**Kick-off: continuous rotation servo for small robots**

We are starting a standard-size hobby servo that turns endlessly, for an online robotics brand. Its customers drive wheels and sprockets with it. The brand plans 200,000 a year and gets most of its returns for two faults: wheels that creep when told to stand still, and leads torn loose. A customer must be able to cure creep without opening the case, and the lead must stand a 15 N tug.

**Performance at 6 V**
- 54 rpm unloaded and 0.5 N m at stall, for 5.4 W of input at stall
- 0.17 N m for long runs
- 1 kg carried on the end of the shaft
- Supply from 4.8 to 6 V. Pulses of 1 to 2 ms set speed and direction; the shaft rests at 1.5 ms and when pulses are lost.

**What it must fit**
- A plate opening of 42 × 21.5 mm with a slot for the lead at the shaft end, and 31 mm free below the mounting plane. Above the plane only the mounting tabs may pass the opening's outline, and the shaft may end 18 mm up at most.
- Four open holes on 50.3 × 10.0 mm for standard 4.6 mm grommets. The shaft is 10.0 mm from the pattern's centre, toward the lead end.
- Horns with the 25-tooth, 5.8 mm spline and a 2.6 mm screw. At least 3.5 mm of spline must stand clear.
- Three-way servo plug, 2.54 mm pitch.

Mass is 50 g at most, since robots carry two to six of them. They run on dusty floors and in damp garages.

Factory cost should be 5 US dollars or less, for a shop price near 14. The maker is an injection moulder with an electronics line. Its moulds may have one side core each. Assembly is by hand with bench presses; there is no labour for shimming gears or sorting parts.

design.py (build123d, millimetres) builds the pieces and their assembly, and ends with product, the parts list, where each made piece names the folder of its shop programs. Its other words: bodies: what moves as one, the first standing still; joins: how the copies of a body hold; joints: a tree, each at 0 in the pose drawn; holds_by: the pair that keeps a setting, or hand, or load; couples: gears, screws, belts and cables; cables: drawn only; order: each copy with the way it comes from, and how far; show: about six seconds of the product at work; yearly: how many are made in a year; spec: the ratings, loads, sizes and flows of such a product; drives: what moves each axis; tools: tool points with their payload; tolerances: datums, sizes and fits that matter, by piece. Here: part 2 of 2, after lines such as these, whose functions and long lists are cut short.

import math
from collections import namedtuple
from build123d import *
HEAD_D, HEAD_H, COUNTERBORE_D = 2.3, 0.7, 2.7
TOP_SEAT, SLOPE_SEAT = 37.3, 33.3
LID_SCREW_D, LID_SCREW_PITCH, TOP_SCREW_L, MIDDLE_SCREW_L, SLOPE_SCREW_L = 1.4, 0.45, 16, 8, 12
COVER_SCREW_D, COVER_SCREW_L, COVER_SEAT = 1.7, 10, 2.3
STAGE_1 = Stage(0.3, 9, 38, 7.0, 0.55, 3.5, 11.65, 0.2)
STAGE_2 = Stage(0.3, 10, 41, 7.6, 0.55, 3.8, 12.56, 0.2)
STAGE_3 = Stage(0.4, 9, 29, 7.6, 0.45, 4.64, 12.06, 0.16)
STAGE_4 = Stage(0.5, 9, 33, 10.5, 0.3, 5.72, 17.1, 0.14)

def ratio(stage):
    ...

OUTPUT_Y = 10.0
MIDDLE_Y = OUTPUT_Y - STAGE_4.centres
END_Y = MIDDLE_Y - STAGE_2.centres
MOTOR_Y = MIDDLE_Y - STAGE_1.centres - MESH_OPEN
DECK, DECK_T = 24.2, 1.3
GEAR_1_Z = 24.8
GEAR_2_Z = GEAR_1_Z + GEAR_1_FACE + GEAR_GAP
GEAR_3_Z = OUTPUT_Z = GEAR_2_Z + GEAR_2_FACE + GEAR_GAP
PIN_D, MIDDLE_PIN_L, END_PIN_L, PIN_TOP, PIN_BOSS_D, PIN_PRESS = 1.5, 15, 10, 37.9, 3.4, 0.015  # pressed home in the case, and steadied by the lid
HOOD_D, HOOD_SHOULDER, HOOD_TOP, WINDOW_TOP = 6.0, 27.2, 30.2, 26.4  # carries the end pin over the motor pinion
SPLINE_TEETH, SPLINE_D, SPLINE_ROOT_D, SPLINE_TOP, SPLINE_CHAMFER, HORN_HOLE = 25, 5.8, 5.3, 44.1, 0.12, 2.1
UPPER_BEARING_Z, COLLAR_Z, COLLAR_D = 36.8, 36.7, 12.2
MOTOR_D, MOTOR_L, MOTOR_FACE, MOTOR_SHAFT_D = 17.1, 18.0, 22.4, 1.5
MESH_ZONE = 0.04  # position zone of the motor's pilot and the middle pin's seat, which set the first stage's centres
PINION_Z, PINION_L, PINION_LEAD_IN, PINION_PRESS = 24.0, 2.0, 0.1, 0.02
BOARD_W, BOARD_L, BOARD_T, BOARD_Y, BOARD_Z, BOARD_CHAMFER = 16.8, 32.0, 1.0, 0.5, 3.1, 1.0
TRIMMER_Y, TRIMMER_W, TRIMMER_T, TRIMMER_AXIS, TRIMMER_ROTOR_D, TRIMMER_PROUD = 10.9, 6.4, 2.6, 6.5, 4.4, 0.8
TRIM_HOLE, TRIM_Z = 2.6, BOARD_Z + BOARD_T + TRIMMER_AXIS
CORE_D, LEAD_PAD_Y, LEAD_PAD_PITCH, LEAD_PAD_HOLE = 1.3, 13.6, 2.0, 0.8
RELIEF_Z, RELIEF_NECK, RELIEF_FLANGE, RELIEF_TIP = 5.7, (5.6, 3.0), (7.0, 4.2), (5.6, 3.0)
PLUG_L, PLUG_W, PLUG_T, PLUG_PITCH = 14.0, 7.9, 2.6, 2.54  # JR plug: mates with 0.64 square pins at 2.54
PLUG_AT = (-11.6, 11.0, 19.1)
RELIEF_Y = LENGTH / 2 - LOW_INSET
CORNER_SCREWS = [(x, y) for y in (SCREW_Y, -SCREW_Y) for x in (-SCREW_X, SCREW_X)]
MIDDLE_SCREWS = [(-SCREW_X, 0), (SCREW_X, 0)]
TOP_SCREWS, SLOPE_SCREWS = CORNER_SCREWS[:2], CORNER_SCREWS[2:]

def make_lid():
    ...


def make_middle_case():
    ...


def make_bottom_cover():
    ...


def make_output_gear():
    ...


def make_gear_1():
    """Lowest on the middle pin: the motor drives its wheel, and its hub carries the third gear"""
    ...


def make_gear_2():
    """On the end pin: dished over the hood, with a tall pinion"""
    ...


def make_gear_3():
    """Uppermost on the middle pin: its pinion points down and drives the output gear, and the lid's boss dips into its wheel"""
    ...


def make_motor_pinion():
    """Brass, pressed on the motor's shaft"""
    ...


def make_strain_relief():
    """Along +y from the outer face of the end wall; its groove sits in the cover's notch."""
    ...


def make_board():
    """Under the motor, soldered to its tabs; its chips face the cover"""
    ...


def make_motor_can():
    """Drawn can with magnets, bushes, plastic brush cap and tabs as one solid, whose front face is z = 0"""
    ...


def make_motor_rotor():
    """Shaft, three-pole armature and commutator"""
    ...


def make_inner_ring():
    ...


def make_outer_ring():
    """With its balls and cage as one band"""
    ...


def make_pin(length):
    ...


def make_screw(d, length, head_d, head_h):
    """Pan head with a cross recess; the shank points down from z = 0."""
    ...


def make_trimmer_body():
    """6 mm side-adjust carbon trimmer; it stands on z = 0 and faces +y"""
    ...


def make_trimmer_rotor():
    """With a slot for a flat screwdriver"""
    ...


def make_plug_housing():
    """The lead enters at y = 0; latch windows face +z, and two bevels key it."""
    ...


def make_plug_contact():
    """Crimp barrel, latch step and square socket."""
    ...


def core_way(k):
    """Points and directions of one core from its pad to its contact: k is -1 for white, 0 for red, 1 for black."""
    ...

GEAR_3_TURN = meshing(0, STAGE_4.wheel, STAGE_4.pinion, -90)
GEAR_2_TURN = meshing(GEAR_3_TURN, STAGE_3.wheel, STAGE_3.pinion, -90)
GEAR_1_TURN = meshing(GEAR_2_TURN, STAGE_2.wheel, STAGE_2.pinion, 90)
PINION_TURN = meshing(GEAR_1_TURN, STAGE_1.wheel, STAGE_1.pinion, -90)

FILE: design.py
if __name__ == "__main__":
    inner_ring, outer_ring, contact = make_inner_ring(), make_outer_ring(), make_plug_contact()
    top_screw = make_screw(LID_SCREW_D, TOP_SCREW_L, HEAD_D, HEAD_H)
    middle_screw = make_screw(LID_SCREW_D, MIDDLE_SCREW_L, HEAD_D, HEAD_H)
    slope_screw = make_screw(LID_SCREW_D, SLOPE_SCREW_L, HEAD_D, HEAD_H)
    cover_screw = make_screw(COVER_SCREW_D, COVER_SCREW_L, 3.2, 1.4)
    plug_place = Location(Plane(PLUG_AT, x_dir=(0, 0, -1), z_dir=(-1, 0, 0)))
    assembly = Compound(children=[
        Location((0, 0, 0)) * make_middle_case(),  # Middle case-1
        Location((0, 0, 0)) * make_lid(),  # Lid-1
        Location((0, 0, 0)) * make_bottom_cover(),  # Bottom cover-1
        Location((0, OUTPUT_Y, OUTPUT_Z)) * make_output_gear(),  # Output gear-1
        Location((0, MIDDLE_Y, GEAR_3_Z), GEAR_3_TURN) * make_gear_3(),  # Third gear-1
        Location((0, END_Y, GEAR_2_Z), GEAR_2_TURN) * make_gear_2(),  # Second gear-1
        Location((0, MIDDLE_Y, GEAR_1_Z), GEAR_1_TURN) * make_gear_1(),  # First gear-1
        Location((0, MOTOR_Y, PINION_Z), PINION_TURN) * make_motor_pinion(),  # Motor pinion-1
        Location((0, MOTOR_Y, MOTOR_FACE)) * make_motor_can(),  # Motor can-1
        Location((0, MOTOR_Y, MOTOR_FACE)) * make_motor_rotor(),  # Motor rotor-1
        Location((0, MIDDLE_Y, PIN_TOP - MIDDLE_PIN_L)) * make_pin(MIDDLE_PIN_L),  # Middle pin-1
        Location((0, END_Y, PIN_TOP - END_PIN_L)) * make_pin(END_PIN_L),  # End pin-1
        *[Location((0, OUTPUT_Y, z)) * inner_ring for z in (OUTPUT_Z, UPPER_BEARING_Z)],  # Bearing inner ring
        *[Location((0, OUTPUT_Y, z)) * outer_ring for z in (OUTPUT_Z, UPPER_BEARING_Z)],  # Bearing outer ring
        Location((0, 0, BOARD_Z)) * make_board(),  # Control board-1
        Location((0, TRIMMER_Y, BOARD_Z + BOARD_T)) * make_trimmer_body(),  # Trimmer body-1
        Location((0, TRIMMER_Y, TRIM_Z)) * make_trimmer_rotor(),  # Trimmer rotor-1
        Location((0, RELIEF_Y, RELIEF_Z)) * make_strain_relief(),  # Strain relief-1
        plug_place * make_plug_housing(),  # Plug housing-1
        *[plug_place * Location((k * PLUG_PITCH, 0, 0)) * contact for k in (-1, 0, 1)],  # Plug contact
        *[Location((x, y, TOP_SEAT)) * top_screw for x, y in TOP_SCREWS],  # Top screw
        *[Location((x, y, TOP_SEAT)) * middle_screw for x, y in MIDDLE_SCREWS],  # Middle screw
        *[Location((x, y, SLOPE_SEAT)) * slope_screw for x, y in SLOPE_SCREWS],  # Slope screw
        *[Location((x, y, COVER_SEAT), (180, 0, 0)) * cover_screw for x, y in CORNER_SCREWS],  # Cover screw
    ])

MOTOR = "brushed DC motor 17 x 18, 6 V, 11000 rpm, 3.6 mN m and 0.9 A at stall"
BEARING = "ball bearing MR106 6 x 10 x 2.5"
TRIMMER = "carbon trimmer potentiometer 6 mm side adjust 5 kOhm"
PLUG = "JR servo plug 3 way 2.54 mm 3 A, crimped on a 300 mm lead of 3 x 26 AWG"
UPRIGHT, FROM_BELOW = [0, 0, 1], [0, 0, -1]


def lid_screw(length):
    return {"bought": f"thread-forming micro screw {LID_SCREW_D} x {length}, pan head, cross recess", "material": "steel", "finish": "blackened steel",
            "threads": [{"male": True, "d": LID_SCREW_D, "pitch": -LID_SCREW_PITCH, "from": [0, 0, 0], "to": [0, 0, -length]}]}


def shaft(name, y, z):
    return {"name": name, "type": "hinge", "on": "case", "moves": name, "at": [0, y, z], "axis": UPRIGHT}


product = {
    "name": "Continuous rotation servo",
    "yearly": 200000,
    "pieces": {
        "Middle case": {"folder": "middle_case", "material": "PA6-GF30", "finish": "#26282b plastic"},
        "Lid": {"folder": "lid", "material": "PA6-GF30", "finish": "#26282b plastic"},
        "Bottom cover": {"folder": "bottom_cover", "material": "PA6-GF30", "finish": "#26282b plastic"},
        # At stall the roots of the three slow gears bear up to 85 MPa, notch included, so these are glass-filled; the first gear's bear 48
        "Output gear": {"folder": "output_gear", "material": "PA6-GF30", "finish": "white plastic"},
        "Third gear": {"folder": "third_gear", "material": "PA6-GF30", "finish": "white plastic"},
        "Second gear": {"folder": "second_gear", "material": "PA6-GF30", "finish": "white plastic"},
        "First gear": {"folder": "first_gear", "material": "POM", "finish": "white plastic"},
        "Motor pinion": {"folder": "motor_pinion", "material": "brass C360", "finish": "brass"},
        "Control board": {"folder": "control_board", "material": "FR4", "finish": "green plastic"},
        "Strain relief": {"folder": "strain_relief", "material": "TPE", "finish": "black rubber"},
        "Motor can": {"bought": MOTOR, "material": "steel", "finish": "zinc steel", "grams": 11.5},
        "Motor rotor": {"bought": MOTOR, "material": "steel", "finish": "copper", "grams": 4.5},
        "Middle pin": {"bought": f"hardened ground dowel pin {PIN_D} x {MIDDLE_PIN_L}", "material": "bearing steel 100Cr6", "finish": "steel"},
        "End pin": {"bought": f"hardened ground dowel pin {PIN_D} x {END_PIN_L}", "material": "bearing steel 100Cr6", "finish": "steel"},
        "Bearing inner ring": {"bought": BEARING, "material": "bearing steel 100Cr6", "finish": "steel", "grams": 0.2},
        "Bearing outer ring": {"bought": BEARING, "material": "bearing steel 100Cr6", "finish": "steel", "grams": 0.4},
        "Trimmer body": {"bought": TRIMMER, "material": "PBT-GF30", "finish": "blue plastic", "grams": 0.3},
        "Trimmer rotor": {"bought": TRIMMER, "material": "PA6", "finish": "white plastic", "grams": 0.05},
        "Plug housing": {"bought": PLUG, "material": "PA6", "finish": "black plastic", "grams": 0.25},
        "Plug contact": {"bought": PLUG, "material": "phosphor bronze", "finish": "gold", "grams": 0.06},
        "Top screw": lid_screw(TOP_SCREW_L),
        "Middle screw": lid_screw(MIDDLE_SCREW_L),
        "Slope screw": lid_screw(SLOPE_SCREW_L),
        "Cover screw": {"bought": f"TAPPING {COVER_SCREW_D}x{COVER_SCREW_L}", "finish": "blackened steel"},
    },
    "bodies": {
        "case": ["Middle case-1"],
        "output": ["Output gear-1", "Bearing outer ring-1", "Bearing inner ring-2"],
        "third gear": ["Third gear-1"],
        "second gear": ["Second gear-1"],
        "first gear": ["First gear-1"],
        "rotor": ["Motor rotor-1", "Motor pinion-1"],
        "trim": ["Trimmer rotor-1"],
    },
    # The gears run on their pins in grease. Each bearing is pressed by its outer ring and slides by its inner one, so no press goes through the balls
    "joins": [
        ["Middle pin-1", "Middle case-1", "press"],
        ["End pin-1", "Middle case-1", "press"],
        ["Motor pinion-1", "Motor rotor-1", "press"],
        ["Motor can-1", "Middle case-1", "glue"],
        ["Control board-1", "Motor can-1", "solder"],
        ["Trimmer body-1", "Control board-1", "solder"],
        ["Bearing outer ring-1", "Output gear-1", "press"],
        ["Bearing outer ring-2", "Lid-1", "press"],
    ],
    "joints": [
        shaft("output", OUTPUT_Y, UPPER_BEARING_Z),
        shaft("third gear", MIDDLE_Y, GEAR_3_Z),
        shaft("second gear", END_Y, HOOD_TOP),
        shaft("first gear", MIDDLE_Y, GEAR_1_Z),
        shaft("rotor", MOTOR_Y, MOTOR_FACE),
        {"name": "trim", "type": "hinge", "on": "case", "moves": "trim", "at": [0, TRIMMER_Y, TRIM_Z], "axis": [0, 1, 0], "range": [-105, 105],
         "holds_by": ["Trimmer rotor-1", "Trimmer body-1"]},
    ],
    "couples": [
        {"follows": "third gear", "drive": "output", "ratio": -ratio(STAGE_4), "between": ["Third gear-1", "Output gear-1"]},
        {"follows": "second gear", "drive": "third gear", "ratio": -ratio(STAGE_3), "between": ["Second gear-1", "Third gear-1"]},
        {"follows": "first gear", "drive": "second gear", "ratio": -ratio(STAGE_2), "between": ["First gear-1", "Second gear-1"]},
        {"follows": "rotor", "drive": "first gear", "ratio": -ratio(STAGE_1), "between": ["Motor pinion-1", "First gear-1"]},
    ],
    # 11000 rpm / 204 = 54 rpm; 3.6 mN m x 204 x 0.68 efficiency = 0.5 N m at stall, and a third of that for long runs
    "drives": [{"joint": "output", "by": ["Motor can-1", "Motor rotor-1"], "rated": 0.17, "peak": 0.5, "speed": 324, "brake": False}],
    "tools": [{"on": "Output gear-1", "at": [0, OUTPUT_Y, SPLINE_TOP], "payload_kg": 1}],
    # One rail: 4.8 to 6 V, 0.9 A at stall, from the controller through the plug (3 A) and the red and black cores (26 AWG, 2 A) to the board.
    # A 3.3 V regulator on the board feeds the pulse circuit with 2 mA.
    # Command: pulses of 1 to 2 ms on the white core, to the pulse circuit. At 1.5 ms, or without pulses, the bridge is off.
    # Stall: after 3 s above 0.5 A the board switches the bridge off, until the pulses return to 1.5 ms or stop.
    # Motor: a bridge of four MOSFETs (4 A; a reversal at full speed draws 1.6) on the board, which is soldered straight to the motor's tabs.
    # Trimmer: on the board, sets the rest point. There is no brake, encoder, fan or stop button.
    "cables": [{"d": CORE_D, "finish": finish, "through": core_way(k)} for k, finish in ((-1, "white plastic"), (0, "#b8202a plastic"), (1, "black plastic"))],
    # Strain relief and plug are on the lead when it is soldered to the board; the last step only tucks the plug in
    "order": [
        {"put": ["Middle case-1"]},
        {"put": ["Middle pin-1", "End pin-1"], "from": UPRIGHT, "travel": 12},
        {"group": "motor", "steps": [{"put": ["Motor can-1", "Motor rotor-1"]}, {"put": ["Motor pinion-1"], "from": UPRIGHT, "travel": 5}]},
        {"put": ["@motor"], "from": FROM_BELOW, "travel": 26},
        {"group": "board", "steps": [{"put": ["Control board-1"]}, {"put": ["Trimmer body-1", "Trimmer rotor-1"], "from": UPRIGHT, "travel": 5}]},
        {"put": ["@board"], "from": FROM_BELOW, "travel": 14},
        {"put": ["Strain relief-1"], "from": FROM_BELOW, "travel": 8},
        {"put": ["Bottom cover-1"], "from": FROM_BELOW, "travel": 10},
        {"put": [f"Cover screw-{n}" for n in (1, 2, 3, 4)], "from": FROM_BELOW, "travel": 14},
        {"put": ["First gear-1"], "from": UPRIGHT, "travel": 14},
        {"put": ["Second gear-1"], "from": UPRIGHT, "travel": 14},
        {"group": "shaft", "steps": [{"put": ["Output gear-1"]}, {"put": ["Bearing inner ring-1", "Bearing outer ring-1"], "from": FROM_BELOW, "travel": 5}]},
        {"put": ["@shaft"], "from": UPRIGHT, "travel": 12},
        {"put": ["Third gear-1"], "from": UPRIGHT, "travel": 17},
        {"group": "lid", "steps": [{"put": ["Lid-1"]}, {"put": ["Bearing inner ring-2", "Bearing outer ring-2"], "from": FROM_BELOW, "travel": 13}]},
        {"put": ["@lid"], "from": UPRIGHT, "travel": 18},
        {"put": [f"{place} screw-{n}" for place in ("Middle", "Top", "Slope") for n in (1, 2)], "from": UPRIGHT, "travel": 25},
        {"put": ["Plug housing-1", "Plug contact-1", "Plug contact-2", "Plug contact-3"], "from": [-1, 0, 0], "travel": 10},
    ],
    "tolerances": {"Middle case": {"features": [{"at": [0, y, DECK - DECK_T / 2], "position": MESH_ZONE} for y in (MOTOR_Y, MIDDLE_Y)]}},
    "show": [{"move": {"output": 720}, "seconds": 2.4, "steady": True}, {"move": {"output": 810}, "seconds": 1.2}, {"move": {"output": 0}, "seconds": 2.7, "steady": True}],
    "spec": {"grams": 41, "volts": 6, "watts": 5.4, "size": [None, None, SPLINE_TOP], "loads": [{"joint": "output", "newton_metres": 0.5}]},
}
